Hand-over from the visit to the drives maker

They build amplifiers and sell complete axes to makers of pick-and-place and packing machines. They want their own small AC servo motor with an absolute encoder, 50,000 a year.

- Rating: 100 W, 200 V class, 3000 rpm rated and 4500 at most; 0.32 N m rated, 0.95 N m peak. Their amplifier gives 0.71 A and 2.2 A for these.
- Rotor inertia at most 0.1 kg cm², and smooth running at creep speed. No holding brake.
- Position: 131,072 counts a turn, with turns remembered. The amplifier supplies 5 V and a battery, and reads serial data.
- Machine side: 40 mm square flange; pilot 30 h7, 2.5 high; two M4 screws on a 46 mm circle, on a diagonal, put in from the motor's side. Shaft 8 h6, 25 long, key 3 x 3 x 14 centred 12.5 from the mounting face, M3 hole in its end.
- Shaft load: 88 N sideways at mid-key together with 59 N along the shaft, either way. Bearings to last 10,000 hours at 3000 rpm.
- Room: 110 mm behind the mounting face, inside a 46 mm square. On the lead side, 40 mm from the axis, not counting the leads themselves.
- At most 650 g with leads.
- Leads at least 250 mm long, ending in their four-way power plug (with earth) and nine-way encoder plug. Fitters will lift the motor by them.
- 0 to 40 °C, dust and splashed coolant: IP55, except at the shaft gap and plugs.
- Works cost: 60 euros at most.

They have plastics moulding, grinding, presses, gear cutting, a circuit-board line, turning and milling, die casting, coil winding, sintering and painting. Suppliers cover forgings, extrusions, rubber, magnets, glass, bearings and cable.

The designer's answer:

**A hundred watts inside a 40 mm square**

100 W at 314 rad/s is 0.32 N m, so with 0.71 A the motor must give 0.45 N m/A. The other cases are the 0.95 N m peak, the shaft loads, a hot stator that must not come loose, and a fitter's pull on the leads.

The flange sets the width, so torque has to come from length. For a given torque, diameter squared times length is fixed, and inertia then grows with diameter squared. A rotor of 23 mm, 37 long with its end rings, weighs about 118 g as a solid cylinder, which gives ½mr² = 0.078 kg cm². At 26 mm the same torque would cost about 0.10, right at the limit, and would take room from the copper. I keep 23.

Eight poles of neodymium magnets sit on a laminated core. At 4500 rpm a 1.65 g magnet pulls outward with only about 4 N, so adhesive and a 0.15 mm glass-fibre band suffice. The running gap is 0.35. With about 1 T in the gap, 4 x 98 turns a phase, a winding and skew factor of 0.84, 23.7 mm mean diameter and 27 mm of iron, torque per ampere is 392 x 0.84 x 1 x 0.0237 x 0.027 x 1.5 x √2 = 0.45 N m/A.

Twelve teeth against eight poles cog every 15 degrees. I split the magnets into two rows, 7.5 degrees apart, so the main ripple cancels. The core's key stands 3.75 degrees off a pole, so one lamination serves both rows: the second pack is turned over.

**Twelve teeth, wound before they meet**

A one-piece stator ring would be simpler to assemble, but its slots would open only about 1.1 mm at the bore. A winding needle hardly passes, and it also needs space inside the slot. I stamp single teeth instead, wind each in the open and then close the ring. That lets 98 turns of 0.224 mm wire fill 73% of their room. Single teeth also nest better in the strip than rings do, which serves the cost aim.

Each tooth is 2.8 wide, of 0.5 mm electrical steel. A mean 0.83 T over a pitch of 6.28 mm, gathered into 2.8, is about 1.85 T. That is close to saturation, and I accept it for the copper. Moulded PPS half-bobbins cover the tooth's ends; folded polyester film wraps each side of the coil. A ring-shaped board joins the 24 coil ends in star, and epoxy buries it.

A coil has 7.35 m of wire, about 3.2 ohm, so the loss is 3 x 0.71² x 12.8 = 19 W cold, and about 25 W with the copper at 100 °C. It should leave through metal. The frame is therefore aluminium, shrunk on with 0.05 mm. Aluminium outgrows steel by about 0.033 mm at 100 °C, so only 0.017 is left on nominal sizes, which an H7 bore's tolerance of 0.025 can use up; a pin keys the stator as well. A die-cast frame would need draft in its long bore; an extruded profile is sawn and bored straight.

The square's corners do two jobs. Two carry M3 tie screws. The other two have shallow flutes for the heads of the mounting screws, which leave 0.8 mm of wall over the stator at their root.

**What holds the shaft**

The bearings' middles are 49.5 mm apart, and mid-key is 14.5 ahead of the front one. It carries 88 x 64 / 49.5 = 114 N, the rear one 26 N. A 608 would fit the same 22 mm seat and carries more, but its 8 mm bore would rub along the whole finished output shaft as it goes on. A 6900, with a bore of 10, passes over it freely.

A wave washer pushes the sliding rear bearing forward with 20 N, so a pull makes 79 N on the front one. Its equivalent load is 0.56 x 114 + 1.6 x 79 = 190 N. With a catalogue rating of 2.7 kN that gives about 16,000 hours.

A steel keeper clamps the front outer ring. A push leads the shaft away from the inner ring's shoulder, so there I rely on a k5 fit and retaining compound: 59 N over 188 mm² is 0.3 MPa, against several for such compounds.

The shaft is C45. Bending is about 17 MPa at the keyway's inner end, 616 N mm over 37 mm³, before any notch effect; C45 bears roughly 250 in rotating bending.

**Half a micrometre a count**

A magnet and Hall chip would be cheaper and shorter, but an error of 0.3 degrees, common for them, is over 100 counts. I use a glass disc with three tracks of 256, 255 and 240 lines. At 10.4 mm radius one count is 0.5 µm. An encoder with its own bearings and coupling would add cost and length, so the disc sits on a hub on the shaft's end. It is centred within 0.003 mm with the shaft turning, then bonded; what remains is about six counts.

Lamp, lens and board share one zinc casting, which keeps the optical path in one piece. It stands on a PPS base and is held by long stainless screws, since the bracket behind the stator is hot.

**Splash outside, leads inside**

O-rings close both ends of the frame and the tie screws' shanks; gaskets close the cover and both outlets. The cover's screws clamp brass sleeves on metal posts, because plastic under constant load would creep and release the gasket.

Connectors on the motor's body would take side room and need seals of their own. Flying leads suit the customer's plugs. The four power leads are potted in their outlet. The encoder cable has a crimped hexagon, trapped between outlet and cover. Earth has its own screw onto the bare bracket, independent of the tie screws.

At this volume dies pay for the flange, the bracket and the encoder's carrier, with machining only on seats, faces and holes.

**Closing it up**

The wound ring goes into the frame at 150 °C. The power outlet is screwed on, its leads are soldered, and the resin is poured. The front bearing and keeper go into the flange first, as nobody can reach those screws later; the flange then goes onto the finished rotor at 90 °C. Rotor, bracket and tie screws follow, then the earth screw, encoder base, carrier, hub, disc and board. The cover goes on before the encoder cable's small inner plug, which is pushed onto the board through a side window.

For service, the encoder outlet comes off first, then the inner plug, then the cover, which gives access to the board. A new board must learn the disc's angle to the magnets again. Power leads and winding are not repairable.

**Against the hand-over note**

- 100 W, 0.32 N m at 0.71 A: to be tested; the calculation gives 0.317, before iron drag and friction, so a slight miss. It needs more turns (106 fit) or a longer stack. Peak 0.95 N m: to be tested. 2.2 A gives 0.98 before saturation, so there is little to spare, and what saturation takes must be worked out first.
- 4500 rpm on the 200 V supply: to be tested.
- Inertia: met, about 0.08 kg cm². Smoothness at creep speed: to be tested.
- 131,072 counts with remembered turns: 256 lines x 512 steps give the count, but the circuit for dividing, turns and serial data isn't in the model yet and must be designed; accuracy, and counting turns on the battery, to be tested.
- Flange, pilot, screws and key: met. Shaft: missed, as only its outer 21.5 mm is 8 h6; the 9 mm collar behind must be turned down to 8.
- Shaft loads and 10,000 hours: met by calculation, about 16,000.
- Room: met; 96.5 mm behind the face, 41.5 square, 35.7 to the lead side.
- Mass: met, 570 g with leads.
- Leads: met, about 300 mm with the right plugs. Lifting by them: to be tested.
- IP55, and full torque at 40 °C: to be tested.
- 60 euros: not costed. Single teeth, cast ends, an extruded frame and a bearingless encoder serve it.

Weak spots: the shrink fit averages about 95 MPa in an even wall, and more in the 0.8 mm under the flutes, which may yield a little. Grip when hot is to be tested. Before release both must be calculated over the tolerances, if the grip fails, the fit needs a closer bore tolerance or more shrink; if the wall fails, it must be thickened by a smaller stator. The front inner ring depends on its compound. There is no temperature sensor, so the amplifier must guard against overload, which the buyer has yet to confirm.

design.py (build123d, millimetres) builds the pieces and their assembly, and ends with product, the parts list, where each made piece names the folder of its shop programs. Its other words: bodies: what moves as one, the first standing still; joins: how the copies of a body hold; joints: a tree, each at 0 in the pose drawn; flexible: thin and springy; cables: drawn only; order: each copy with the way it comes from, and how far; show: about six seconds of the product at work; stands: false if it is held, hung or bolted down; mounted: what a wall, door or bench holds; in_place: wound, tied or threaded where it sits; yearly: how many are made in a year; spec: the ratings, loads, sizes and flows of such a product; drives: what moves each axis; tools: tool points with their payload. Part 1 of 2:

FILE: design.py
"""AC servo motor, 100 W, 200 V class, 40 mm flange, keyed shaft, 17-bit absolute encoder."""

from math import cos, degrees, radians, sin, tan

from build123d import *


# Motor coordinates: Z runs back from the mounting face, X points to the cable side, Y is up.
AXIS_HEIGHT = 28
LEAD_IN = 0.3
SLIP = 0.03  # a spigot under its bore
PRESS = 0.03  # a shaft over its bore
TIGHT = 0.005  # a k5 journal over its bearing's bore
MOULD_DRAFT, MOULD_R = 1, 0.5
CORE_DRAFT = 0.5
CAST_DRAFT, CAST_R = 2, 0.6

# Front flange: servo frame size 40, pilot 30 h7, two M4 bolts on a circle of 46
SQUARE, CORNER_R, FLANGE_T = 40, 2.5, 5
PILOT_D, PILOT_H = 30, 2.5
FIXING_CIRCLE, FIXING_D, FIXING_ANGLES = 46, 4.5, (135, 315)
TIE_CIRCLE, TIE_D, TIE_HOLE_D, TIE_ANGLES = 45, 3, 3.4, (45, 225)
SHAFT_GAP_D = 10.8
SPIGOT_H, SPIGOT_WALL = 2.9, 1.9
FRONT_SPIGOT_H = 2.6  # ends clear of the end insulator on the moulded bobbins
GROOVE_W, GROOVE_DEPTH, CORD = 1.3, 0.75, 1  # O-rings, squeezed by 23%
RACE_RELIEF_D, RACE_RELIEF_H = 18.5, 0.5  # clears the inner ring and the shield
POCKET_CIRCLE, POCKET_W, POCKET_ARC, POCKET_DEPTH, POCKET_DRAFT = 28.2, 2.6, 76, 3, 5
DOWEL_AT, DOWEL_D, DOWEL_L, DOWEL_OUT = (17.8, 11.5), 2, 6, 2.2
DOWEL_SEAT_D, DOWEL_HOLE_D = 1.98, 2.2  # tight in the frame; free in the ends, which the spigots centre

# Frame
FRAME_L = 46.5
RELIEF_ROOT, RELIEF_ANGLE = 19.2, 150  # flutes for the heads of ISO 4762 M4 bolts, and for their key
FRONT_BORE, STATOR_BORE = 36, 37
FRAME_END = FLANGE_T + FRAME_L

# Bearings (bore, outside, width) and what holds them
FRONT_BEARING, FRONT_RING_D = (10, 22, 6), 13.8
REAR_BEARING, REAR_RING_D = (6, 15, 5), 8.9
BALL_SHARE = 0.53  # of a bearing's section
FRONT_BEARING_Z, REAR_BEARING_Z = FLANGE_T - FRONT_BEARING[2], 49
KEEPER_D, KEEPER_T, KEEPER_CIRCLE, KEEPER_ANGLES = 31.9, 1, 27.5, (90, 210, 330)
NIP = 0.15  # a ring of 6 +0/-0.12 always stands out of its seat, and the keeper clamps it
KEEPER_FACE = FLANGE_T - NIP
SMALL_D, SMALL_HOLE_D, KEEPER_THREAD_L = 2, 2.2, 3.6  # M2 screws
SPACER_D, SPACER_BORE, SPACER_T = 14.8, 12, 1.2
WAVE_D, WAVE_BORE, WAVE_T, WAVE_H, WAVE_GAP, WAVES = 14.6, 12, 0.2, 1.35, 0.8, 3
SPACER_Z = REAR_BEARING_Z + REAR_BEARING[2]
WAVE_Z = SPACER_Z + SPACER_T

# Rear bracket
BRACKET_T = 4
BRACKET_END = FRAME_END + BRACKET_T
WEB_T, BOSS_D, BOSS_FRONT, BOSS_H, REGISTER_D = 3, 19.4, 2.9, 2.5, 10
TIE_L, TIE_SEAT_D = 55, 5.8
TIE_SEAL_D, TIE_SEAL_DEPTH, DRILL_POINT = 4.6, 1.3, 118  # for an O-ring on each tie screw's plain shank
POST_D, POST_H, POST_THREAD_L = 5.6, 8, 9.8
TAB_L, TAB_T, TAB_H, TAB_PLAY = 5, 1.5, 7, 0.2  # on one post: turned round, the cover stops 3.5 short
EARTH_AT, EARTH_D, EARTH_HOLE_D, EARTH_BOSS_D, EARTH_SCREW_L = (-13, 0), 3, 3.4, 7.4, 8
LUG_T, LUG_ANGLE, LUG_REACH, LUG_BARREL_D, LUG_BARREL_L, LUG_EYE_D = 0.6, 70, 4.2, 2.8, 4, 5.6
LUG_PLAY, LEAD_FREE = 0.1, 3  # lug and nut lie free in the resin, and the lead is free for so long behind the barrel
LOCK_WASHER, NUT_FLATS, NUT_H = (6, 3.2, 0.4), 5.5, 2.4  # DIN 6798 A and ISO 4032

# Stator: 12 teeth, 98 turns of 0.224 wire on each, 4 coils a phase in star, 0.45 N m/A when warm
TEETH, SHEET_T, MAIN_SHEETS, END_SHEETS, STACK_Z = 12, 0.5, 48, 3, 13
STACK_L = (MAIN_SHEETS + 2 * END_SHEETS) * SHEET_T
STACK_MIDDLE, STACK_END = STACK_Z + STACK_L / 2, STACK_Z + STACK_L
TOOTH_ANGLES, SLOT_ANGLE = [k * 360 / TEETH for k in range(TEETH)], 180 / TEETH
SHRINK = 0.05  # the frame goes on hot, closes the twelve joints, and still grips at 100 C
STATOR_D, STATOR_ID = STATOR_BORE + SHRINK, 24
TOOTH_W, TIP_W, TIP_BACK, YOKE_FACE, TONGUE_H, PUNCH_R = 2.8, 5.1, 12.7, 16.5, 0.3, 0.25
BACK_NOTCH_W, BACK_NOTCH_X, STATOR_PIN_L, STATOR_PIN_Z = 2.1, 17.9, 2, 32  # a pin in the frame keys one tooth's notch
STUD_X, STUD_HOLE_D, STUD_D, STUD_H = 16.4, 1.2, 1.1, 1.3
LINER_T, LINER_CUFF, FLAP_REACH, FLAP_GAP = 0.125, 2, 3, 0.02  # the cuff stands out past the iron, and laps the bobbin's saddle
SADDLE_R, END_TURNS_IN, END_TURNS_OUT = 0.3, 1.8, 2.35
SADDLE_H = LINER_CUFF + SADDLE_R
LINER_WING = SADDLE_H + END_TURNS_OUT
INNER_CHEEK_W, OUTER_CHEEK_W, CHEEK_H, CHEEK_D = 6, 8, LINER_WING + 0.2, 35.7
COIL_IN, COIL_OUT, COIL_INSET = TIP_BACK + LINER_T, YOKE_FACE - LINER_T, 2 * LINER_T + FLAP_GAP
COIL_WIRE_D = 0.266  # at most, over grade 2 enamel: the turns fill 73% of their room, which takes 106 in layers
PIN_X, PIN_Y, PIN_D, PIN_L, PIN_DEPTH, WRAP_H = 17.15, 1.7, 0.6, 4.5, 2, 1.5  # each pin stands free under the board, for the wire's wraps
LEDGE_H, LEDGE_W, START_GROOVE = CHEEK_H - WRAP_H, 1.6, (0.3, 0.4)
RING_BOARD_D, RING_BOARD_BORE, RING_BOARD_T, PIN_HOLE_D = 36.3, 24.2, 0.8, 0.8
RING_BOARD_Z = STACK_END + CHEEK_H
RING_BOARD_TOP = RING_BOARD_Z + RING_BOARD_T
PAD_CIRCLE, PAD_ANGLES = 27.2, {"U": 5, "V": -18, "W": -45}
FILM_T, SLEEVE_L, SLEEVE_SEAM, SLEEVE_NOTCH = 0.2, 8.2, 2, (7.6, 2.8)
RESIN_END = STACK_END + SLEEVE_L
LEAD_HEADINGS = {"U": 0, "V": 50, "W": 30}
LEAD_BENDS = {"PE": [(29, 112, 2), (29, 80, 0.2), (29.4, 48, 0), (31.4, 17, 0)], "W": [(30.6, -24, 0)]}  # circle, angle and rise of the places that a lead passes
CRADLE_BORE, CRADLE_D, CRADLE_FROM, CRADLE_ARC, CRADLE_PLAY = 21.2, 32.4, 85, 120, 0.3  # the resin's raised part, round the earth lug and its lead

# Rotor: 8 poles in two rows, a quarter of a tooth apart against cogging
POLES, ROW_SHEETS, SKEW, CORE_FLATS, CORE_BORE, RIB_CIRCLE = 8, 31, 7.5, 18.4, 11, 20.5
ROW_L = ROW_SHEETS * SHEET_T
CORE_Z = STACK_MIDDLE - ROW_L
CORE_KEY_W, CORE_KEY_ROOT, CORE_KEY_PLAY, CORE_PLAY = 3, 4.6, 0.03, 0.03
ROTOR_D, MAGNET_W, MAGNET_EDGE, MAGNET_PLAY, BAND_T, BALANCE_T = 23, 6.8, 1.6, 0.1, 0.15, 3

# Shaft: 8 h6 with a parallel key to DIN 6885 A, 3 x 3 x 14
SHAFT_D, SHAFT_OUT, SHAFT_USABLE, COLLAR_D, TIP_CHAMFER = 8, 25, 21.5, 9, 0.5
KEY_W, KEY_L, KEYWAY_DEPTH, KEY_Z = 3, 14, 1.8, -12.5
KEYWAY_W = KEY_W - 0.02  # P9: the key sits tight
TIP_THREAD_D, TIP_THREAD_L, TIP_CENTRE_D, CENTRE_ANGLE = 3, 6, 3.8, 60
SHOULDER_D, NECK_D, TAIL_D, SHAFT_END = 12.5, 9, 5, 76.5
TAIL_THREAD_D, TAIL_THREAD_L, TAIL_CENTRE_D = 2.5, 6.5, 3

# Encoder: 256, 255 and 240 lines on the disc, read as a nonius and divided 512 times
HUB_SLEEVE_D, HUB_SEAT_L, HUB_WEB_T, HUB_FLANGE_D, HUB_FLANGE_T = 10, 8, 2.5, 16, 4
HUB_SPIGOT_H, HUB_HOLE_D, HUB_RECESS_D = 1.3, 2.9, 5.5
DISC_D, DISC_BORE, DISC_PLAY, DISC_T, DISC_Z, TRACK_AT = 26, 10, 0.04, 1, 81.5, (-10.4, 0)
OPTICAL_GAP, MASK_W, MASK_T, SENSOR_W, SENSOR_T = 0.8, 4.4, 0.5, 5, 0.9
BOARD_Z = DISC_Z + DISC_T + OPTICAL_GAP + MASK_T + SENSOR_T
BOARD_W, BOARD_ROOT, BOARD_T, BOARD_CUT_R = 36, 17.2, 1.6, 4.4
BOARD_SCREWS, BOARD_THREAD_L = [(0, 15.6), (0, -15.6)], 5.2
PEG_X, PEG_D, PEG_H, PEG_HOLE_D = -3.2, 1.5, 1.4, 1.55  # both pegs lie to one side, so the board goes on one way
BASE_Z, BASE_T, BASE_WEB_T, BASE_HUB_D, BASE_SPIGOT_H, SHAFT_HOLE_D = BRACKET_END + BOSS_H, 3, 2, 13, 1.6, 6.5
BASE_PLAY, CRUSH, CRUSH_RIB_D, CRUSH_RIBS = 0.2, 0.08, 1, 6  # ribs on the moulded spigots give way, and centre them
FOOT_CIRCLE, FOOT_ANGLES, FOOT_D, FOOT_HOLE_D = 22, (0, 120, 240), 6.4, 2.3
CLOCK_D, CLOCK_H, CLOCK_SEAT_D, CLOCK_SEAT_DEPTH = 3.9, 1, 4, 1.2  # a collar on the first foot
CARRIER_Z = BASE_Z + BASE_T
CARRIER_D, CARRIER_BORE, CARRIER_H, FLOOR_T, INSIDE_DRAFT, ZINC_R = 29.8, 27.2, BOARD_Z - CARRIER_Z, 2.5, 1.5, 0.4
COLUMN_W, COLUMN_L, COLUMN_X, COLUMN_R = 7.6, 36.2, -1.3, 2
LAND_D, LAND_H, CARRIER_SCREW_L = 5.4, 8, 16
TOWER_D, TOWER_H, SIGHT_W, SIGHT_DRAFT = 9.6, 14.4, 7.6, 5  # above the lamp's tower the wall is open, for centring the disc
LENS_D, LENS_EDGE, LENS_T, LENS_FOCUS, LENS_Z, BEAM_D, OPTICS_PLAY = 7, 1, 2.6, 6.4, 74.2, 6.3, 0.05  # 50 um at the focus: parallel within 0.2 degrees
LAMP_D, LAMP_L, LAMP_FLANGE_D, LAMP_FLANGE_T, LAMP_CHIP_H, LAMP_LEAD_L, LAMP_PITCH = 4.7, 2.7, 5.4, 0.3, 1, 3, 2.54  # TO-46
LAMP_Z = LENS_Z - LENS_FOCUS - LAMP_CHIP_H
SOCKET_DEPTH, SOCKET_H, SOCKET_ENDS, SOCKET_WALL, WAY_PITCH, INNER_PLUG_L = 4.05, 4.25, 4.5, 1, 1.25, 5.7  # JST GH, side entry
SOCKET_AT, WAYS, CORE_D, CORE_BOW = (7, 3), 8, 0.7, 3.2
LAMP_SOCKET_AT, LAMP_WAYS, LAMP_WIRE_D, LAMP_NOTCH = (-9.5, -7.5), 2, 0.6, (2.2, 4)

# Encoder cover
GASKET_T, GASKET_GAP, GASKET_W, GASKET_LIP = 2, 1.5, 1.7, (0.6, 3)  # squeezed 0.5, against 0.3 of scatter
COVER_Z, COVER_END, COVER_W, COVER_ROOT, COVER_CORNER_R, COVER_EDGE_R = BRACKET_END + GASKET_GAP, 96.5, 41.5, 20.1, 2, 0.6
COVER_L = COVER_END - COVER_Z
COVER_SCREWS, COVER_SCREW_D, COVER_SCREW_L = [(10, 16.2), (-10, -16.2)], 3, 40
NOTCH_W, NOTCH_DEPTH, NOTCH_DRAFT = 6.6, 3, 17
SEAL_D, SEAL_BORE, SEAL_T, SEAL_LIP_T = 6.4, 4.1, 1, 1.3  # bonded seals: the steel ring takes the screw's force
COVER_WALL, TUBE_D, TUBE_Z, TUBE_BORE = 1.8, 7.4, 2, 5.05
LIMITER_D, LIMITER_BORE, LIMITER_L = 5, 3.2, COVER_END - NOTCH_DEPTH - BRACKET_END - POST_H  # the screws clamp metal only

# Encoder outlet
ENCODER_OUTLET_Y, ENCODER_OUTLET_Z, PAD_X, PAD_INSET = 3, 89.5, 20.6, 0.5
CAP_W, CAP_L, CAP_REACH, CAP_R = 25.2, 13.6, 27.7, 1.2
PAD_SIZE = (CAP_W - 2 * PAD_INSET, CAP_L - 2 * PAD_INSET)
PLUG_WINDOW, CAP_GASKET_T, CAP_GASKET_GAP, CAP_STOP_D, CAP_STOP_SUNK = (12.4, 7), 1.3, 1, 3.8, 0.5
CAP_X = PAD_X + CAP_GASKET_GAP
CAP_H = CAP_REACH - CAP_X
CAP_SCREW_X, CAP_HOLE_D, CAP_SEAT_D, CAP_SEAT_DEPTH, CAP_SCREW_L = 9.2, 2.4, 4.5, 3, 9.5
CAP_POCKET_D, CAP_POCKET_PITCH = 2.6, (13.2, 7.2)  # cored, inside the gasket's band
CAP_RIB_W, CAP_RIB_X, CAP_PILOT_D, CAP_PILOT_L = 4.4, 12.4, 1.8, 6.4
ENCODER_CABLE_D, CABLE_HOLE_D = 6.8, 7.2
GLAND_D, GLAND_BORE, GLAND_L, GLAND_SEAT_D, GLAND_SEAT_L = 9.1, 6.5, 2.2, 8.9, 2.9
FERRULE_FLATS, FERRULE_L, FERRULE_PLAY = 9, 2.5, 0.1  # crimped on the jacket, and trapped against pull, push and twist

# Power outlet
POWER_Z, BLOCK_W, BLOCK_L, BLOCK_REACH, BLOCK_R, NECK_H, NECK_STEP = 44.8, 20, 10, 35.7, 1.2, 5.3, 0.6
BUSH_T, BUSH_GAP, BUSH_PLUG_H, BUSH_WALL, STOP_D = 1.2, 1, 1.5, 0.8, 3.6
BLOCK_X = SQUARE / 2 + BUSH_GAP
BLOCK_H = BLOCK_REACH - BLOCK_X
BLOCK_ROOM, BLOCK_ROOF, BLOCK_SCREW_X, BLOCK_SEAT_D, BLOCK_SEAT_Z = (8, 6.4), 1.8, 6.8, 4.1, 6.8
WIRE_D, SLEEVING_D = 1.7, 5.9
WIRE_Z, WIRE_PITCH, WIRE_SLOT = 46.8, 1.9, (7.5, 1.8)
WINDOW = (WIRE_SLOT[0] + 2 * BUSH_WALL, WIRE_SLOT[1] + 2 * BUSH_WALL)

# Labels (width, length) and their middles (across, along)
LABEL_T, LABEL_R = 0.1, 0.6
WARNING_LABEL, WARNING_AT = (29.5, 22), (4.5, 72.7)
APPROVAL_LABEL, APPROVAL_AT = (14, 39), (8.7, 28)
RATING_LABEL, RATING_AT = (20, 26), (3, 22)

# Plugs: Mini-Fit Jr with 2 x 2 ways, Mini Universal Mate-N-Lok with 3 x 3 ways in a cable clamp
POWER_PLUG_W, POWER_PLUG_BODY, POWER_PLUG_L, POWER_PITCH, POWER_SILO = 9.6, 10.4, 20, 4.2, 3.7
POWER_PLUG_AT, POWER_PLUG_HEADING = (-69, 160.8), 123
SIGNAL_PLUG_W, SIGNAL_PLUG_L, SIGNAL_PITCH = 14, 23.7, 4.14
SIGNAL_PLUG_AT, SIGNAL_PLUG_HEADING = (-43.9, 95.8), 133
CLAMP_W, CLAMP_H, CLAMP_LAP, CLAMP_BOX_L, CLAMP_CONE_L, CLAMP_NECK, CLAMP_NECK_L = 21, 16, 3.5, 8, 15, 14, 4
LATCH_W, LATCH_T, LATCH_GAP, CONTACT_D, CONTACT_DEPTH, PLUG_R = 3.4, 1, 0.9, 2.8, 5, 0.6

BASE = (Align.CENTER, Align.CENTER, Align.MIN)
TOP = (Align.CENTER, Align.CENTER, Align.MAX)


def polar(diameter, angle):
    return (diameter / 2 * cos(radians(angle)), diameter / 2 * sin(radians(angle)))


def lean(height, angle):
    """How far a drafted wall moves over its height."""
    return height * tan(radians(angle))


FIXING_HOLES = [polar(FIXING_CIRCLE, a) for a in FIXING_ANGLES]
TIE_HOLES = [polar(TIE_CIRCLE, a) for a in TIE_ANGLES]
KEEPER_HOLES = [polar(KEEPER_CIRCLE, a) for a in KEEPER_ANGLES]
FEET = [polar(FOOT_CIRCLE, a) for a in FOOT_ANGLES]
PEGS = [(PEG_X, y) for _, y in BOARD_SCREWS]
PHASE_PADS = {phase: polar(PAD_CIRCLE, a) for phase, a in PAD_ANGLES.items()}
FLIP = Rot(180, 0, 0)


def body_section(width, root, corner):
    """The square with a flute in each of the two corners behind the fixing holes."""
    flank = Vector(polar(SQUARE, RELIEF_ANGLE / 2))
    with BuildSketch() as section:
        Rectangle(width, width)
        with Locations(*[Rot(0, 0, a) for a in FIXING_ANGLES]):
            Polygon((root, 0), (root + flank.X, -flank.Y), (SQUARE, 0), (root + flank.X, flank.Y), align=None, mode=Mode.SUBTRACT)
        fillet(section.vertices(), corner)
    return section.sketch


def turned(*points):
    """Half the section of a round piece, from (diameter, z) corners."""
    with BuildSketch(Plane.XZ) as section:
        with BuildLine():
            Polyline(*[(d / 2, z) for d, z in points], close=True)
        make_face()
    return section.sketch


def spigot_corners(bore, face, way, length=SPIGOT_H):
    """A spigot with its O-ring groove and lead-in, standing on a face; way is +1 or -1 along Z."""
    d, root = bore - SLIP, bore - SLIP - 2 * GROOVE_DEPTH
    rows = [(root, 0), (root, GROOVE_W), (d, GROOVE_W), (d, length - LEAD_IN), (d - 2 * LEAD_IN, length), (bore - 2 * SPIGOT_WALL, length)]
    return [(diameter, face + way * height) for diameter, height in rows]


def ring(outside, bore, height):
    with BuildPart() as part:
        with BuildSketch():
            Circle(outside / 2)
            Circle(bore / 2, mode=Mode.SUBTRACT)
        extrude(amount=height)
    return part.part


def drilled(d, depth):
    """A blind hole with the drill's point, going up from Z = 0."""
    return revolve(turned((0, 0), (d, 0), (d, depth), (0, depth + lean(d / 2, 90 - DRILL_POINT / 2))), Axis.Z, mode=Mode.PRIVATE)


def flange_pockets(stock=0):
    """Cored between the keeper's screws, from a face that may still have its stock."""
    with BuildPart() as pockets:
        for angle in KEEPER_ANGLES:
            with BuildSketch(Plane.XY.offset(FLANGE_T + stock)):
                with BuildLine(mode=Mode.PRIVATE):
                    middle = CenterArc((0, 0), POCKET_CIRCLE / 2, angle + (360 / len(KEEPER_ANGLES) - POCKET_ARC) / 2, POCKET_ARC)
                SlotArc(middle, POCKET_W + 2 * lean(stock, POCKET_DRAFT))
            extrude(amount=-POCKET_DEPTH - stock, taper=POCKET_DRAFT)
        fillet(pockets.edges().group_by(Axis.Z)[0], CAST_R)
    return pockets.part


def make_front_flange():
    seat, rim = FRONT_BEARING[1], FRONT_BORE - 2 * SPIGOT_WALL
    with BuildPart() as flange:
        with BuildSketch(Plane.XY.offset(FLANGE_T).reverse()):
            RectangleRounded(SQUARE, SQUARE, CORNER_R)
        extrude(amount=FLANGE_T, taper=CAST_DRAFT)
        revolve(turned((0, 0), (PILOT_D, 0), (PILOT_D, LEAD_IN - PILOT_H), (PILOT_D - 2 * LEAD_IN, -PILOT_H), (0, -PILOT_H)), Axis.Z)
        revolve(turned(*spigot_corners(FRONT_BORE, FLANGE_T, 1, FRONT_SPIGOT_H), (rim, FLANGE_T)), Axis.Z)
        # bearing seat 22 H7, with a lip in front
        lip = FRONT_BEARING_Z - RACE_RELIEF_H
        revolve(turned((0, FLANGE_T), (rim, FLANGE_T), (rim, KEEPER_FACE), (seat + 2 * LEAD_IN, KEEPER_FACE), (seat, KEEPER_FACE - LEAD_IN), (seat, FRONT_BEARING_Z),
                       (RACE_RELIEF_D, FRONT_BEARING_Z), (RACE_RELIEF_D, lip), (SHAFT_GAP_D, lip), (SHAFT_GAP_D, -PILOT_H), (0, -PILOT_H)), Axis.Z, mode=Mode.SUBTRACT)
        add(flange_pockets(), mode=Mode.SUBTRACT)
        with Locations(Plane.XY.offset(FLANGE_T)):
            with Locations(*FIXING_HOLES):
                Hole(FIXING_D / 2)
            with Locations(*TIE_HOLES):
                Hole(TIE_D / 2)
            with Locations(*KEEPER_HOLES):
                Hole(SMALL_D / 2, NIP + KEEPER_THREAD_L)
            with Locations(DOWEL_AT):
                Hole(DOWEL_HOLE_D / 2, DOWEL_OUT + LEAD_IN)
    return flange.part


def make_frame():
    shoulder = STACK_Z - FLANGE_T
    side = Plane((SQUARE / 2, 0, POWER_Z - FLANGE_T), x_dir=(0, 1, 0), z_dir=(1, 0, 0))
    with BuildPart() as frame:
        extrude(body_section(SQUARE, RELIEF_ROOT, CORNER_R), FRAME_L)
        revolve(turned((0, 0), (FRONT_BORE + 2 * LEAD_IN, 0), (FRONT_BORE, LEAD_IN), (FRONT_BORE, shoulder), (STATOR_BORE, shoulder),
                       (STATOR_BORE, FRAME_L - LEAD_IN), (STATOR_BORE + 2 * LEAD_IN, FRAME_L), (0, FRAME_L)), Axis.Z, mode=Mode.SUBTRACT)
        with Locations(*TIE_HOLES):
            Hole(TIE_HOLE_D / 2)
        with Locations((*DOWEL_AT, 0), (*DOWEL_AT, FRAME_L)):
            Cylinder(DOWEL_SEAT_D / 2, 2 * (DOWEL_L - DOWEL_OUT), mode=Mode.SUBTRACT)
        with BuildSketch(side):
            with Locations((0, STATOR_PIN_Z - POWER_Z)):
                Circle(DOWEL_SEAT_D / 2)
        extrude(amount=-SQUARE / 4, mode=Mode.SUBTRACT)
        # window and two M2 holes for the power outlet
        with BuildSketch(side):
            with Locations((0, WIRE_Z - POWER_Z)):
                SlotOverall(*WINDOW)
            with GridLocations(2 * BLOCK_SCREW_X, 0, 2, 1):
                Circle(SMALL_D / 2)
        extrude(amount=-SQUARE / 4, mode=Mode.SUBTRACT)
    return frame.part


def cover_tab(play=0):
    """The outline of the tab on the first post, or with play that of its slot in the cover."""
    x, y = COVER_SCREWS[0]
    with BuildSketch() as tab:
        with Locations((x - TAB_L / 2, y)):
            SlotOverall(TAB_L + 2 * play, TAB_T + 2 * play)
    return tab.sketch


def bracket_as_cast():
    """The rear bracket before its bore and holes."""
    cup, rim, back = BRACKET_T - WEB_T, STATOR_BORE - 2 * SPIGOT_WALL, Plane.XY.offset(BRACKET_T)
    with BuildPart() as bracket:
        extrude(back * body_section(SQUARE, RELIEF_ROOT, CORNER_R), -BRACKET_T, taper=CAST_DRAFT)
        revolve(turned(*spigot_corners(STATOR_BORE, 0, -1), (BOSS_D, -BOSS_FRONT), (0, -BOSS_FRONT), (0, 0)), Axis.Z)
        # the cup between spigot and bearing boss, with a seat for the earth lug
        slope = lean(SPIGOT_H + cup, 2 * CAST_DRAFT)
        with BuildSketch(Plane.XZ) as hollow:
            Polygon((BOSS_D / 2, -BOSS_FRONT), (rim / 2, -SPIGOT_H), (rim / 2 - slope, cup), (BOSS_D / 2 + slope, cup), align=None)
            fillet(hollow.vertices().group_by(Axis.Y)[-1], CAST_R)
        revolve(axis=Axis.Z, mode=Mode.SUBTRACT)
        with BuildSketch(Plane.XY.offset(cup)):
            with Locations(EARTH_AT):
                Circle(EARTH_BOSS_D / 2)
        extrude(amount=-cup, taper=CAST_DRAFT)
        # boss and lugs for the encoder's base, posts for the cover
        with BuildSketch(back):
            Circle(BOSS_D / 2)
        extrude(amount=BOSS_H, taper=CAST_DRAFT)
        for foot in FEET:
            with BuildSketch(back):
                SlotCenterPoint((foot[0] / 2, foot[1] / 2), foot, FOOT_D + 2 * LEAD_IN)
            extrude(amount=BOSS_H, taper=CAST_DRAFT)
        with BuildSketch(back):
            with Locations(*COVER_SCREWS):
                Circle(POST_D / 2)
        extrude(amount=POST_H, taper=CAST_DRAFT)
        extrude(back * cover_tab(), TAB_H, taper=CAST_DRAFT)
    return bracket.part


def make_rear_bracket():
    seat, floor, top = REAR_BEARING[1], WAVE_Z + WAVE_GAP - FRAME_END, BRACKET_T + BOSS_H
    with BuildPart() as bracket:
        add(bracket_as_cast())
        # bearing seat 15 H7, in which the outer ring slides, and the encoder's register in line with it
        revolve(turned((0, -BOSS_FRONT), (seat + 2 * LEAD_IN, -BOSS_FRONT), (seat, LEAD_IN - BOSS_FRONT), (seat, floor), (REGISTER_D, floor),
                       (REGISTER_D, top), (0, top)), Axis.Z, mode=Mode.SUBTRACT)
        with Locations(*TIE_HOLES):
            Hole(TIE_HOLE_D / 2)
            add(drilled(TIE_SEAL_D, TIE_SEAL_DEPTH), mode=Mode.SUBTRACT)
        with Locations(EARTH_AT):
            Hole(EARTH_HOLE_D / 2)
        with Locations(Plane.XY.offset(BRACKET_T + POST_H)):
            with Locations(*COVER_SCREWS):
                Hole(COVER_SCREW_D / 2, POST_THREAD_L)
        with Locations(*FEET):
            Hole(SMALL_D / 2)
        with Locations(Pos(*FEET[0], top) * FLIP):
            add(drilled(CLOCK_SEAT_D, CLOCK_SEAT_DEPTH), mode=Mode.SUBTRACT)
        with Locations(DOWEL_AT):
            Cylinder(DOWEL_HOLE_D / 2, DOWEL_OUT + LEAD_IN, align=BASE, mode=Mode.SUBTRACT)
    return bracket.part


def make_bearing_keeper():
    with BuildPart() as keeper:
        with BuildSketch():
            Circle(KEEPER_D / 2)
            Circle(RACE_RELIEF_D / 2, mode=Mode.SUBTRACT)
            with Locations(*KEEPER_HOLES):
                Circle(SMALL_HOLE_D / 2, mode=Mode.SUBTRACT)
        extrude(amount=KEEPER_T)
    return keeper.part


def make_preload_spacer():
    return ring(SPACER_D, SPACER_BORE, SPACER_T)


def make_stator_lamination():
    """One tooth with its share of the yoke; a tongue on one side lies in the next one's groove."""
    yoke_d = 2 * YOKE_FACE / cos(radians(SLOT_ANGLE))
    joint_d = (STATOR_D + yoke_d) / 2
    tongue = degrees(2 * TONGUE_H / joint_d)
    tip_x = (STATOR_ID**2 - TIP_W**2) ** 0.5 / 2
    with BuildPart() as lamination:
        with BuildSketch() as tooth:
            with BuildLine():
                ThreePointArc(polar(STATOR_D, -SLOT_ANGLE), (STATOR_D / 2, 0), polar(STATOR_D, SLOT_ANGLE))
                ThreePointArc((tip_x, -TIP_W / 2), (STATOR_ID / 2, 0), (tip_x, TIP_W / 2))
                for s in (1, -1):
                    ThreePointArc(polar(STATOR_D, s * SLOT_ANGLE), polar(joint_d, s * SLOT_ANGLE + tongue), polar(yoke_d, s * SLOT_ANGLE))
                    Polyline(polar(yoke_d, s * SLOT_ANGLE), (YOKE_FACE, s * TOOTH_W / 2), (TIP_BACK, s * TOOTH_W / 2), (TIP_BACK, s * TIP_W / 2), (tip_x, s * TIP_W / 2))
            make_face()
            fillet([v for v in tooth.vertices() if abs(v.Y) < TIP_W / 2 + 0.1], PUNCH_R)
            with Locations((BACK_NOTCH_X, 0)):
                RectangleRounded(BACK_NOTCH_W, BACK_NOTCH_W, PUNCH_R, align=(Align.MIN, Align.CENTER), mode=Mode.SUBTRACT)
        extrude(amount=SHEET_T)
    return lamination.part


def make_end_lamination():
    """Only the sheets at a stack's ends are pierced for the bobbin's stud, so that the rest carry their full flux."""
    with BuildPart() as lamination:
        add(make_stator_lamination())
        with Locations((STUD_X, 0)):
            Hole(STUD_HOLE_D / 2)
    return lamination.part


def slot_side(x, inset):
    """A point so far short of the plane between two teeth."""
    return (x, lean(x, SLOT_ANGLE) - inset / cos(radians(SLOT_ANGLE)))


def liner_corners():
    """The middle of the film: inner flap, leg on the tip, web on the flank, leg on the yoke, outer flap."""
    inner, outer, web = TIP_BACK + LINER_T / 2, YOKE_FACE - LINER_T / 2, (TOOTH_W + LINER_T) / 2
    under, over = COIL_INSET - LINER_T / 2, LINER_T / 2
    return [slot_side(inner + FLAP_REACH, under), slot_side(inner, under), (inner, web), (outer, web), slot_side(outer, over), slot_side(outer - FLAP_REACH, over)]


def make_slot_liner():
    """Film right round one side of a coil: its flaps close over the finished turns and part them from the next phase. Z = 0 is the middle of the stack."""
    with BuildPart() as liner:
        with BuildSketch():
            with BuildLine():
                FilletPolyline(*liner_corners(), radius=1.5 * LINER_T)
            trace(line_width=LINER_T)
        extrude(amount=STACK_L / 2 + LINER_WING, both=True)
        # legs and flaps run on beside the end turns; the web ends where the wire bends over the saddle
        with Locations(Pos(0, 0, STACK_L / 2 + LINER_CUFF), FLIP * Pos(0, 0, STACK_L / 2 + LINER_CUFF)):
            Box(STATOR_D, TOOTH_W + 4 * LINER_T, LINER_WING, align=BASE, mode=Mode.SUBTRACT)
    return liner.part


def make_bobbin():
    """Half a bobbin: it sits on one end of a tooth, between the liners' cuffs, and the coil's end turns run over its saddle."""
    with BuildPart() as bobbin:
        with BuildSketch(Plane.YZ.offset(TIP_BACK)) as saddle:
            Rectangle(TOOTH_W, SADDLE_H, align=(Align.CENTER, Align.MIN))
            fillet(saddle.vertices().group_by(Axis.Y)[-1], SADDLE_R)
        extrude(amount=YOKE_FACE - TIP_BACK)
        with BuildSketch():
            Rectangle(TIP_BACK, INNER_CHEEK_W, align=(Align.MIN, Align.CENTER))
            Circle(STATOR_ID / 2, mode=Mode.SUBTRACT)
            with Locations((YOKE_FACE, 0)):
                Rectangle(CHEEK_D, OUTER_CHEEK_W, align=(Align.MIN, Align.CENTER))
            Circle(CHEEK_D / 2, mode=Mode.INTERSECT)
        extrude(amount=CHEEK_H)
        with Locations((STUD_X, 0)):
            Cylinder(STUD_D / 2, STUD_H, align=TOP)
        # a ledge for each pin, and a groove that leads the start of the wire down behind the turns
        with Locations((PIN_X, PIN_Y, LEDGE_H), (PIN_X, -PIN_Y, LEDGE_H)):
            Box(2 * (PIN_X - COIL_OUT), LEDGE_W, CHEEK_H, align=BASE, mode=Mode.SUBTRACT)
            Hole((PIN_D - 2 * TIGHT) / 2, PIN_DEPTH)
        with Locations((YOKE_FACE, PIN_Y - LEDGE_W / 2, SADDLE_H)):
            Box(*START_GROOVE, LEDGE_H, align=Align.MIN, mode=Mode.SUBTRACT)
    return bobbin.part


def make_coil():
    """The winding as one body, thicker toward the yoke; Z = 0 is the middle of the stack."""
    with BuildPart() as coil:
        for x, end in ((COIL_IN, END_TURNS_IN), (COIL_OUT, END_TURNS_OUT)):
            with BuildSketch(Plane.YZ.offset(x)):
                RectangleRounded(2 * slot_side(x, COIL_INSET)[1], STACK_L + 2 * (SADDLE_H + end), SADDLE_R + end)
        loft()
        with BuildSketch(Plane.YZ):
            RectangleRounded(TOOTH_W + 2 * LINER_T, STACK_L + 2 * SADDLE_H, SADDLE_R)
        extrude(amount=STATOR_D, mode=Mode.SUBTRACT)
    return coil.part


def make_terminal_pin():
    with BuildPart() as pin:
        Cylinder(PIN_D / 2, PIN_L, align=BASE)
    return pin.part


PIN_PLACES = [Rot(0, 0, a) * Pos(PIN_X, y) for a in TOOTH_ANGLES for y in (PIN_Y, -PIN_Y)]  # start and finish of each coil


def make_connection_board():
    with BuildPart() as board:
        with BuildSketch():
            Circle(RING_BOARD_D / 2)
            Circle(RING_BOARD_BORE / 2, mode=Mode.SUBTRACT)
            with Locations(*PIN_PLACES):
                Circle(PIN_HOLE_D / 2, mode=Mode.SUBTRACT)
        extrude(amount=RING_BOARD_T)
    return board.part


def make_insulating_sleeve():
    """A rolled strip between the terminal pins and the frame, notched for the leads."""
    with BuildPart() as sleeve:
        with BuildSketch(Plane.XZ.rotated((0, 0, 180 + SLEEVE_SEAM / 2))):
            with Locations((STATOR_BORE / 2, 0)):
                Rectangle(FILM_T, SLEEVE_L, align=(Align.MAX, Align.MIN))
        revolve(axis=Axis.Z, revolution_arc=360 - SLEEVE_SEAM)
        with Locations((STATOR_BORE / 2, 0, SLEEVE_L)):
            Box(SLEEVE_NOTCH[0], *SLEEVE_NOTCH, align=TOP, mode=Mode.SUBTRACT)
    return sleeve.part


def make_end_insulator():
    """A ring of film between the coils' front ends and the flange."""
    return ring(CHEEK_D, STATOR_ID, FILM_T)


LUG_PLACE = Pos(*EARTH_AT, FRAME_END) * Rot(0, 0, LUG_ANGLE) * FLIP
NUT_PLACE = Pos(*EARTH_AT, FRAME_END - LUG_T - NUT_H) * Rot(0, 0, 90)
BUSH_PLACES = {name: (1.5 - k) * WIRE_PITCH for k, name in enumerate(("PE", *PAD_ANGLES))}


def lead_run(name):
    """A power lead's way inside the motor, from its pad or lug to the frame's window."""
    if name == "PE":
        start, heading = (LUG_PLACE * Pos(LUG_REACH + LUG_BARREL_L, 0, LUG_BARREL_D / 2)).position, LUG_ANGLE
    else:
        start, heading = (*PHASE_PADS[name], RING_BOARD_TOP + 0.4 * WIRE_D), LEAD_HEADINGS[name]
    bends = [(*polar(circle, angle), WIRE_Z + rise) for circle, angle, rise in LEAD_BENDS.get(name, [])]
    return Edge.make_spline([start, *bends, (STATOR_BORE / 2, BUSH_PLACES[name], WIRE_Z)], tangents=[(*polar(2, heading), 0), (1, 0, 0)], scale=False)


def make_stator_resin():
    """Poured over the board in a mould: it buries pins, pads and leads, and has a pocket that places the earth lug and keeps its nut from turning.
    What runs down round the end turns isn't drawn"""
    outward = (Align.MIN, Align.CENTER, Align.MIN)
    with BuildPart() as resin:
        revolve(turned((STATOR_ID, RING_BOARD_TOP), (STATOR_BORE - 2 * FILM_T, RING_BOARD_TOP), (STATOR_BORE - 2 * FILM_T, RESIN_END), (STATOR_ID, RESIN_END)), Axis.Z)
        cradle = turned((CRADLE_BORE, WIRE_Z), (CRADLE_D, WIRE_Z), (CRADLE_D, FRAME_END - CRADLE_PLAY), (CRADLE_BORE, FRAME_END - CRADLE_PLAY))
        revolve(Rot(0, 0, CRADLE_FROM) * cradle, Axis.Z, CRADLE_ARC)
        with Locations(*[Pos(0, 0, STACK_END + LEDGE_H - PIN_DEPTH) * place for place in PIN_PLACES]):
            Cylinder(PIN_D / 2, PIN_L, align=BASE, mode=Mode.SUBTRACT)
        # lug and nut have room under them, so that they follow the bracket's cast seat and the bracket bears on the frame alone
        with Locations(LUG_PLACE):
            Cylinder(LUG_EYE_D / 2 + LUG_PLAY, LUG_T + CRADLE_PLAY, align=BASE, mode=Mode.SUBTRACT)
            Box(LUG_REACH, LUG_BARREL_D / 2 + 2 * LUG_PLAY, LUG_T + CRADLE_PLAY, align=outward, mode=Mode.SUBTRACT)
            Cylinder(EARTH_HOLE_D / 2, EARTH_SCREW_L - BRACKET_T + LEAD_IN, align=BASE, mode=Mode.SUBTRACT)
            with Locations((LUG_REACH - LUG_PLAY, 0)):
                Box(LUG_PLAY + LUG_BARREL_L + LEAD_FREE, CRADLE_D - CRADLE_BORE, FRAME_END - RESIN_END, align=outward, mode=Mode.SUBTRACT)
        with BuildSketch(Plane(NUT_PLACE).offset(-CRADLE_PLAY)):  # two jaws, each on two of the nut's flats
            jaws = RegularPolygon((NUT_FLATS + LUG_PLAY) / 2, 6, major_radius=False)
            Rectangle(jaws.radius, CRADLE_D - CRADLE_BORE)
        extrude(amount=CRADLE_PLAY + NUT_H + LUG_T, mode=Mode.SUBTRACT)
        for run in map(lead_run, BUSH_PLACES):
            with BuildSketch(Plane(run @ 0, z_dir=run % 0)):
                Circle(WIRE_D / 2)
            sweep(path=run, mode=Mode.SUBTRACT)
    return resin.part


CORE_SEAT_END = CORE_Z + 2 * ROW_L + BALANCE_T + LEAD_IN


def shaft_steps():
    """(diameter, from, to) from the tip to the encoder's end."""
    sizes = [(SHAFT_D, SHAFT_USABLE - SHAFT_OUT), (COLLAR_D, FRONT_BEARING_Z), (FRONT_BEARING[0] + TIGHT, FLANGE_T), (SHOULDER_D, CORE_Z - BALANCE_T),
             (CORE_BORE + PRESS, CORE_SEAT_END), (NECK_D, REAR_BEARING_Z), (REAR_BEARING[0] + TIGHT, SPACER_Z + LEAD_IN), (TAIL_D - 0.01, SHAFT_END)]
    starts = [-SHAFT_OUT] + [z for _, z in sizes]
    return [(d, start, end) for (d, end), start in zip(sizes, starts)]


def shaft_corners():
    """The outline, with a lead-in where each step faces the nearer end."""
    corners = []
    for d, start, end in shaft_steps():
        lead = TIP_CHAMFER if d == SHAFT_D and start < 0 else LEAD_IN
        corners += [(d - 2 * lead, start), (d, start + lead)] if start < 0 else [(d, start)]
        corners += [(d, end - lead), (d - 2 * lead, end)] if start > FLANGE_T else [(d, end)]
    return corners


def make_shaft():
    with BuildPart() as shaft:
        revolve(turned((0, -SHAFT_OUT), *shaft_corners(), (0, SHAFT_END)), Axis.Z)
        with BuildSketch(Plane((KEYWAY_DEPTH - SHAFT_D / 2, 0, KEY_Z), x_dir=(0, 0, 1), z_dir=(-1, 0, 0))):
            SlotOverall(KEY_L, KEYWAY_W)
        extrude(amount=KEY_W, mode=Mode.SUBTRACT)
        # keyway for the laminations, open to the rear
        with BuildSketch(Plane((-CORE_KEY_ROOT, 0, (CORE_Z + CORE_SEAT_END) / 2), x_dir=(0, 0, 1), z_dir=(-1, 0, 0))):
            SlotCenterToCenter(CORE_SEAT_END - CORE_Z, CORE_KEY_W)
        extrude(amount=CORE_KEY_W, mode=Mode.SUBTRACT)
        # tapped centres
        with Locations(Plane.XY.offset(-SHAFT_OUT).reverse()):
            CounterSinkHole(TIP_THREAD_D / 2, TIP_CENTRE_D / 2, TIP_THREAD_L, CENTRE_ANGLE)
        with Locations(Plane.XY.offset(SHAFT_END)):
            CounterSinkHole(TAIL_THREAD_D / 2, TAIL_CENTRE_D / 2, TAIL_THREAD_L, CENTRE_ANGLE)
    return shaft.part


def make_key():
    with BuildPart() as key:
        with BuildSketch():
            SlotOverall(KEY_L, KEY_W)
        extrude(amount=KEY_W)
        chamfer(key.faces().sort_by(Axis.Z)[-1].edges(), 0.2)
    return key.part


def make_rotor_lamination():
    """Ribs place the magnets. The key stands half the skew off a pole, so the second pack, turned over, has the whole skew."""
    with BuildPart() as lamination:
        with BuildSketch():
            Circle(RIB_CIRCLE / 2)
            with PolarLocations(CORE_FLATS / 2, POLES, SKEW / 2):
                RectangleRounded(MAGNET_W, MAGNET_W + MAGNET_PLAY, MAGNET_PLAY, align=(Align.MIN, Align.CENTER), mode=Mode.SUBTRACT)
            with BuildSketch(mode=Mode.SUBTRACT):
                Circle((CORE_BORE + PRESS + CORE_PLAY) / 2)
                with Locations((-CORE_KEY_ROOT - MAGNET_PLAY, 0)):
                    RectangleRounded(CORE_KEY_W, CORE_KEY_W - CORE_KEY_PLAY, PUNCH_R, align=(Align.MAX, Align.CENTER), mode=Mode.SUBTRACT)
        extrude(amount=SHEET_T)
    return lamination.part


def make_magnet():
    """Flat underneath, and thinned toward its edges."""
    foot, edge = CORE_FLATS / 2, CORE_FLATS / 2 + MAGNET_EDGE
    with BuildPart() as magnet:
        with BuildSketch():
            with BuildLine():
                Polyline((edge, MAGNET_W / 2), (foot, MAGNET_W / 2), (foot, -MAGNET_W / 2), (edge, -MAGNET_W / 2))
                ThreePointArc((edge, -MAGNET_W / 2), (ROTOR_D / 2, 0), (edge, MAGNET_W / 2))
            make_face()
        extrude(amount=ROW_L)
    return magnet.part


def make_magnet_band():
    return ring(ROTOR_D + 2 * BAND_T, ROTOR_D, 2 * ROW_L)


def make_balance_ring():
    with BuildPart() as balance:
        Cylinder(ROTOR_D / 2, BALANCE_T, align=BASE)
        Hole(CORE_BORE / 2)
        chamfer(balance.edges().filter_by(GeomType.CIRCLE), LEAD_IN)
    return balance.part


def make_encoder_hub():
    """Z = 0 is the face that its screw clamps on the shaft's end; the angle to the magnets is measured afterwards, and stored on the board."""
    disc, spigot = DISC_Z - SHAFT_END, DISC_BORE - DISC_PLAY
    top = disc + HUB_SPIGOT_H
    with BuildPart() as hub:
        revolve(turned((TAIL_D + 2 * LEAD_IN, -HUB_SEAT_L), (HUB_SLEEVE_D, -HUB_SEAT_L), (HUB_SLEEVE_D, disc - HUB_FLANGE_T), (HUB_FLANGE_D, disc - HUB_FLANGE_T),
                       (HUB_FLANGE_D, disc), (spigot, disc), (spigot, top - LEAD_IN), (spigot - 2 * LEAD_IN, top), (HUB_RECESS_D, top), (HUB_RECESS_D, HUB_WEB_T),
                       (HUB_HOLE_D, HUB_WEB_T), (HUB_HOLE_D, 0), (TAIL_D, 0), (TAIL_D, LEAD_IN - HUB_SEAT_L)), Axis.Z)
    return hub.part


def make_code_disc():
    return ring(DISC_D, DISC_BORE, DISC_T)


def make_encoder_base():
    """Keeps the bracket's heat from the encoder: only three feet and two spigots touch metal."""
    with BuildPart() as base:
        with BuildSketch(Plane.XY.offset(BASE_T / 2)):
            Circle(BASE_HUB_D / 2)
            with PolarLocations(0, len(FEET)):
                Rectangle(FOOT_CIRCLE / 2, CLOCK_D, align=(Align.MIN, Align.CENTER))
        extrude(amount=BASE_WEB_T / 2, both=True)
        with Locations((0, 0, BASE_T / 2)):
            Cylinder((REGISTER_D - BASE_PLAY) / 2, BASE_T + 2 * BASE_SPIGOT_H)
            with Locations(*FEET):
                Cylinder(FOOT_D / 2, BASE_T)
            with Locations(FEET[0]):
                Cylinder(CLOCK_D / 2, BASE_T + 2 * CLOCK_H)
        chamfer([edge for end in (0, -1) for edge in base.edges().group_by(Axis.Z)[end]], LEAD_IN)
        with BuildPart(mode=Mode.PRIVATE) as rib:
            Cylinder(CRUSH_RIB_D / 2, BASE_T + 2 * (BASE_SPIGOT_H - LEAD_IN))
            chamfer(rib.edges().filter_by(GeomType.CIRCLE), LEAD_IN)
        with Locations((0, 0, BASE_T / 2)):
            with PolarLocations((REGISTER_D + CRUSH - CRUSH_RIB_D) / 2, CRUSH_RIBS):
                add(rib.part)
        Hole(SHAFT_HOLE_D / 2)
        with Locations(*FEET):
            Hole(FOOT_HOLE_D / 2)
    return base.part


def carrier_sight():
    """The opening in the carrier's wall above the lens."""
    with BuildPart() as sight:
        with BuildSketch(Plane.YZ.offset(TRACK_AT[0])):
            with Locations((0, TOWER_H)):
                Trapezoid(SIGHT_W + 2 * lean(CARRIER_H, SIGHT_DRAFT), CARRIER_H, 90 - SIGHT_DRAFT, rotation=180, align=(Align.CENTER, Align.MAX))
        extrude(amount=-CARRIER_D)
    return sight.part


def carrier_as_cast():
    """A cup round the disc, with a tower for lamp and lens, three lands for its own screws and two pegged columns for the board."""
    rim, lens, lamp = Plane.XY.offset(CARRIER_H), LENS_Z - CARRIER_Z, LAMP_Z + LAMP_FLANGE_T - CARRIER_Z
    with BuildPart() as carrier:
        with BuildSketch(rim):
            Circle(CARRIER_D / 2)
        extrude(amount=-CARRIER_H, taper=MOULD_DRAFT)
        with BuildSketch(rim):
            with Locations((COLUMN_X, 0)):
                RectangleRounded(COLUMN_W, COLUMN_L, COLUMN_R)
        extrude(amount=-CARRIER_H, taper=MOULD_DRAFT)
        fillet([edge for edge in carrier.edges() if edge.geom_type not in (GeomType.CIRCLE, GeomType.LINE) and CARRIER_BORE < 2 * abs(edge.center().Y) < CARRIER_D], ZINC_R)
        with BuildPart(mode=Mode.SUBTRACT) as well:
            with BuildSketch(rim):
                Circle(CARRIER_BORE / 2)
            extrude(amount=FLOOR_T - CARRIER_H, taper=INSIDE_DRAFT)
            for (x, y), d, height in ((TRACK_AT, TOWER_D, TOWER_H), *[(foot, LAND_D, LAND_H) for foot in FEET]):
                with BuildSketch(Plane.XY.offset(FLOOR_T)):
                    SlotCenterPoint((2 * x, 2 * y), (x, y), d)
                extrude(amount=height - FLOOR_T, taper=INSIDE_DRAFT, mode=Mode.SUBTRACT)
            wall = well.faces().sort_by(SortBy.AREA)[-1]
            fillet([*[edge for edge in wall.edges() if edge.geom_type not in (GeomType.CIRCLE, GeomType.LINE)], *well.edges().group_by(Axis.Z)[0]], ZINC_R)
        add(carrier_sight(), mode=Mode.SUBTRACT)
        flange, can, edge = LAMP_FLANGE_D + 4 * OPTICS_PLAY, LAMP_D + OPTICS_PLAY, LENS_D + OPTICS_PLAY
        bore = turned((0, 0), (flange + 2 * lean(lamp, CAST_DRAFT), 0), (flange, lamp), (can, lamp), (can, lamp + LAMP_CHIP_H), (BEAM_D, lens), (edge, lens), (edge, TOWER_H), (0, TOWER_H))
        with Locations(TRACK_AT):
            add(revolve(bore, Axis.Z, mode=Mode.PRIVATE), mode=Mode.SUBTRACT)
        with Locations(FEET[0]):
            Cylinder(CLOCK_SEAT_D / 2, CLOCK_SEAT_DEPTH, align=BASE, mode=Mode.SUBTRACT)
        with BuildSketch(rim):
            with Locations(*PEGS):
                Circle(PEG_D / 2)
        extrude(amount=PEG_H)
        chamfer(carrier.edges().group_by(Axis.Z)[-1], LEAD_IN)
    return carrier.part


def make_encoder_carrier():
    with BuildPart() as carrier:
        add(carrier_as_cast())
        Hole(REGISTER_D / 2)
        with Locations(*FEET):
            Hole(SMALL_HOLE_D / 2)
        with Locations(Plane.XY.offset(CARRIER_H)):
            with Locations(*BOARD_SCREWS):
                Hole(SMALL_D / 2, BOARD_THREAD_L)
    return carrier.part


def make_encoder_board():
    with BuildPart() as board:
        extrude(body_section(BOARD_W, BOARD_ROOT, CORNER_R), BOARD_T)
        with BuildSketch():  # the cover's two tubes and the lamp's wires pass here
            for x, y in COVER_SCREWS:
                SlotCenterPoint((x, 1.5 * y), (x, y), 2 * BOARD_CUT_R)
            with Locations((-BOARD_W / 2, LAMP_SOCKET_AT[1])):
                RectangleRounded(2 * LAMP_NOTCH[0], LAMP_NOTCH[1], CAP_R)
            with Locations(*BOARD_SCREWS):
                Circle(SMALL_HOLE_D / 2)
            with Locations(*PEGS):
                Circle(PEG_HOLE_D / 2)
        extrude(amount=BOARD_T, mode=Mode.SUBTRACT)
    return board.part


def tile(width, length, height):
    with BuildPart() as part:
        Box(width, length, height, align=BASE)
    return part.part


def make_lamp():
    with BuildPart() as lamp:
        Cylinder(LAMP_D / 2, LAMP_L, align=BASE)
        Cylinder(LAMP_FLANGE_D / 2, LAMP_FLANGE_T, align=BASE)
        with GridLocations(0, LAMP_PITCH, 1, 2):
            Cylinder(0.225, LAMP_LEAD_L, align=TOP)
    return lamp.part

def make_lens():
    """Its flat side faces the lamp; the asphere is drawn as a sphere"""
    with BuildPart() as lens:
        with BuildSketch(Plane.XZ):
            with BuildLine():
                Polyline((0, LENS_T), (0, 0), (LENS_D / 2, 0), (LENS_D / 2, LENS_EDGE))
                TangentArc((0, LENS_T), (LENS_D / 2, LENS_EDGE), tangent=(1, 0))
            make_face()
        revolve(axis=Axis.Z)
    return lens.part


def socket_length(ways):
    return SOCKET_ENDS + (ways - 1) * WAY_PITCH


def make_socket(ways):
    """Open toward +X, with a keyway in its roof."""
    length = socket_length(ways)
    with BuildPart() as socket:
        Box(SOCKET_DEPTH, length, SOCKET_H, align=BASE)
        with Locations((SOCKET_WALL, 0, SOCKET_WALL)):
            Box(SOCKET_DEPTH, length - 2 * SOCKET_WALL, SOCKET_H - 2 * SOCKET_WALL, align=BASE, mode=Mode.SUBTRACT)
            Box(SOCKET_DEPTH, length / 3, SOCKET_H, align=BASE, mode=Mode.SUBTRACT)
    return socket.part


def make_plug(ways):
    """Drawn where it sits in its socket."""
    length, outward = socket_length(ways), (Align.MIN, Align.CENTER, Align.MIN)
    with BuildPart() as plug:
        with Locations((SOCKET_WALL - SOCKET_DEPTH / 2, 0, SOCKET_WALL)):
            Box(INNER_PLUG_L, length - 2 * SOCKET_WALL + PRESS, SOCKET_H - 2 * SOCKET_WALL, align=outward)
            Box(INNER_PLUG_L, length / 3, SOCKET_H - SOCKET_WALL, align=outward)
    return plug.part


def make_cover_gasket():
    """Its lip stands inside the cover's wall and keeps it in place."""
    lip_w, lip_h = GASKET_LIP
    with BuildPart() as gasket:
        extrude(body_section(SQUARE, RELIEF_ROOT, CORNER_R), GASKET_T)
        with BuildSketch():
            add(body_section(SQUARE - 2 * (GASKET_W - lip_w), RELIEF_ROOT - GASKET_W + lip_w, CORNER_R))
            with Locations(*COVER_SCREWS, *TIE_HOLES):
                Circle(TUBE_D * 3 / 4, mode=Mode.SUBTRACT)
        extrude(amount=lip_h)
        with BuildSketch():
            add(body_section(SQUARE - 2 * GASKET_W, RELIEF_ROOT - GASKET_W, CORNER_R))
            with Locations(*COVER_SCREWS):
                Circle(POST_D / 2)
            with Locations(*TIE_HOLES):
                Circle(TIE_SEAT_D / 2)
        extrude(amount=lip_h, mode=Mode.SUBTRACT)
    return gasket.part


COVER_PAD = Plane((PAD_X, ENCODER_OUTLET_Y, ENCODER_OUTLET_Z - COVER_Z), x_dir=(0, 1, 0), z_dir=(1, 0, 0))


def cover_section(z, wall=0):
    """The cover's outline at z from its mouth, or that of a face so far inside its wall."""
    inset = wall + lean(z, MOULD_DRAFT)
    return Pos(0, 0, z) * body_section(COVER_W - 2 * inset, COVER_ROOT - inset, COVER_CORNER_R - wall / 2)


def make_encoder_cover():
    ceiling = COVER_L - COVER_WALL
    with BuildPart() as cover:
        loft([cover_section(0), cover_section(COVER_L)], ruled=True)
        fillet(cover.faces().sort_by(Axis.Z)[-1].edges(), COVER_EDGE_R)
        # the room inside, with a tube along the wall for each screw
        with BuildPart(mode=Mode.SUBTRACT) as room:
            loft([cover_section(0, COVER_WALL), cover_section(ceiling, COVER_WALL)], ruled=True)
            fillet(room.faces().sort_by(Axis.Z)[-1].edges(), COVER_EDGE_R)
            with BuildSketch(Plane.XY.offset(ceiling)):
                for x, y in COVER_SCREWS:
                    SlotCenterPoint((x, 1.5 * y), (x, y), TUBE_D + 2 * lean(ceiling, CORE_DRAFT))
            extrude(amount=TUBE_Z - ceiling, taper=CORE_DRAFT, mode=Mode.SUBTRACT)
            with BuildSketch(Plane.XY.offset(ceiling)):  # the wall follows the notches
                for x, y in COVER_SCREWS:
                    SlotCenterPoint((x, 1.5 * y), (x, y), NOTCH_W + 2 * COVER_WALL + 0.4)
            extrude(amount=-NOTCH_DEPTH, taper=NOTCH_DRAFT, mode=Mode.SUBTRACT)
            rib_foot = ENCODER_OUTLET_Z - CAP_RIB_W / 2 - COVER_Z
            with BuildSketch(Plane.XY.offset(ceiling)):  # ribs for the outlet's screws
                with Locations(*[(CAP_RIB_X, ENCODER_OUTLET_Y + y) for y in (-CAP_SCREW_X, CAP_SCREW_X)]):
                    RectangleRounded(COVER_W, CAP_RIB_W + 2 * lean(ceiling - rib_foot, CORE_DRAFT), CAP_R, align=(Align.MIN, Align.CENTER))
            extrude(amount=rib_foot - ceiling, taper=CORE_DRAFT, mode=Mode.SUBTRACT)
        # bores for the limiters and the bracket's posts, and a slot for its tab
        with BuildSketch():
            with Locations(*COVER_SCREWS):
                Circle(TUBE_BORE / 2 + lean(COVER_L - NOTCH_DEPTH, CORE_DRAFT))
        extrude(amount=COVER_L, taper=CORE_DRAFT, mode=Mode.SUBTRACT)
        extrude(cover_tab(TAB_PLAY), TAB_H - GASKET_GAP + 2 * TAB_PLAY, taper=CORE_DRAFT, mode=Mode.SUBTRACT)
        # notches for the screws' heads
        with BuildSketch(Plane.XY.offset(COVER_L)):
            for x, y in COVER_SCREWS:
                SlotCenterPoint((x, 1.5 * y), (x, y), NOTCH_W + 2 * lean(NOTCH_DEPTH, NOTCH_DRAFT))
        extrude(amount=-NOTCH_DEPTH, taper=NOTCH_DRAFT, mode=Mode.SUBTRACT)
        # the outlet's pad, with a window that passes the board's plug
        with BuildSketch(COVER_PAD):
            RectangleRounded(*PAD_SIZE, CAP_R)
        extrude(amount=-COVER_WALL * 2 / 3)
        with BuildSketch(COVER_PAD):
            RectangleRounded(*PLUG_WINDOW, CAP_R)
        extrude(amount=-2 * COVER_WALL, taper=CORE_DRAFT, mode=Mode.SUBTRACT)
        for d, depth in ((CAP_STOP_D + FERRULE_PLAY, CAP_STOP_SUNK), (CAP_PILOT_D, CAP_PILOT_L)):
            with BuildSketch(COVER_PAD):
                with GridLocations(2 * CAP_SCREW_X, 0, 2, 1):
                    Circle(d / 2)
            extrude(amount=-depth, taper=CORE_DRAFT, mode=Mode.SUBTRACT)
    return cover.part


def make_encoder_outlet():
    """A hexagon holds the ferrule against the cover's pad; behind it the bush has a round seat."""
    trap = FERRULE_L + FERRULE_PLAY - CAP_GASKET_GAP
    with BuildPart() as cap:
        with BuildSketch():
            RectangleRounded(CAP_W, CAP_L, CAP_R)
        extrude(amount=CAP_H, taper=MOULD_DRAFT)
        fillet(cap.faces().sort_by(Axis.Z)[-1].edges(), COVER_EDGE_R)
        with GridLocations(2 * CAP_SCREW_X, 0, 2, 1):  # stops that place it on the pad and set the gasket's squeeze
            Cylinder(CAP_STOP_D / 2, CAP_GASKET_GAP + CAP_STOP_SUNK, align=TOP)
        with BuildSketch():
            RegularPolygon((FERRULE_FLATS + FERRULE_PLAY) / 2, 6, major_radius=False)
        extrude(amount=trap, mode=Mode.SUBTRACT)
        Cylinder(GLAND_SEAT_D / 2, trap + GLAND_SEAT_L, align=BASE, mode=Mode.SUBTRACT)
        Hole(CABLE_HOLE_D / 2)
        with BuildSketch():
            with GridLocations(*CAP_POCKET_PITCH, 2, 2):
                Circle(CAP_POCKET_D / 2)
        extrude(amount=trap + GLAND_SEAT_L, taper=MOULD_DRAFT, mode=Mode.SUBTRACT)
        with Locations(Plane.XY.offset(CAP_H)):
            with GridLocations(2 * CAP_SCREW_X, 0, 2, 1):
                CounterBoreHole(CAP_HOLE_D / 2, CAP_SEAT_D / 2, CAP_SEAT_DEPTH)
    return cap.part


def make_outlet_gasket():
    with BuildPart() as gasket:
        with BuildSketch():
            RectangleRounded(*PAD_SIZE, CAP_R)
            RectangleRounded(PLUG_WINDOW[0], FERRULE_FLATS + 4 * FERRULE_PLAY, CAP_R, mode=Mode.SUBTRACT)
            with GridLocations(2 * CAP_SCREW_X, 0, 2, 1):
                Circle(CAP_STOP_D / 2, mode=Mode.SUBTRACT)
        extrude(amount=CAP_GASKET_T)
    return gasket.part


def make_encoder_bush():
    """Squeezed by a fifth between the cable's jacket and its seat in the outlet."""
    return ring(GLAND_D, GLAND_BORE, GLAND_L)


def outlet_room():
    with BuildPart() as room:
        with BuildSketch():
            RectangleRounded(*BLOCK_ROOM, BLOCK_R)
        extrude(amount=BLOCK_H - BLOCK_ROOF, taper=MOULD_DRAFT)
        fillet(room.faces().sort_by(Axis.Z)[-1].edges(), MOULD_R)
    return room.part


# The leads' way through the outlet, from the frame's window to its own middle
LEAD_WAY = Edge.make_spline([(0, WIRE_Z - POWER_Z, 0), (0, 0, BLOCK_H - BLOCK_ROOF)], tangents=[(0, 0, 1), (0, 0, 1)])
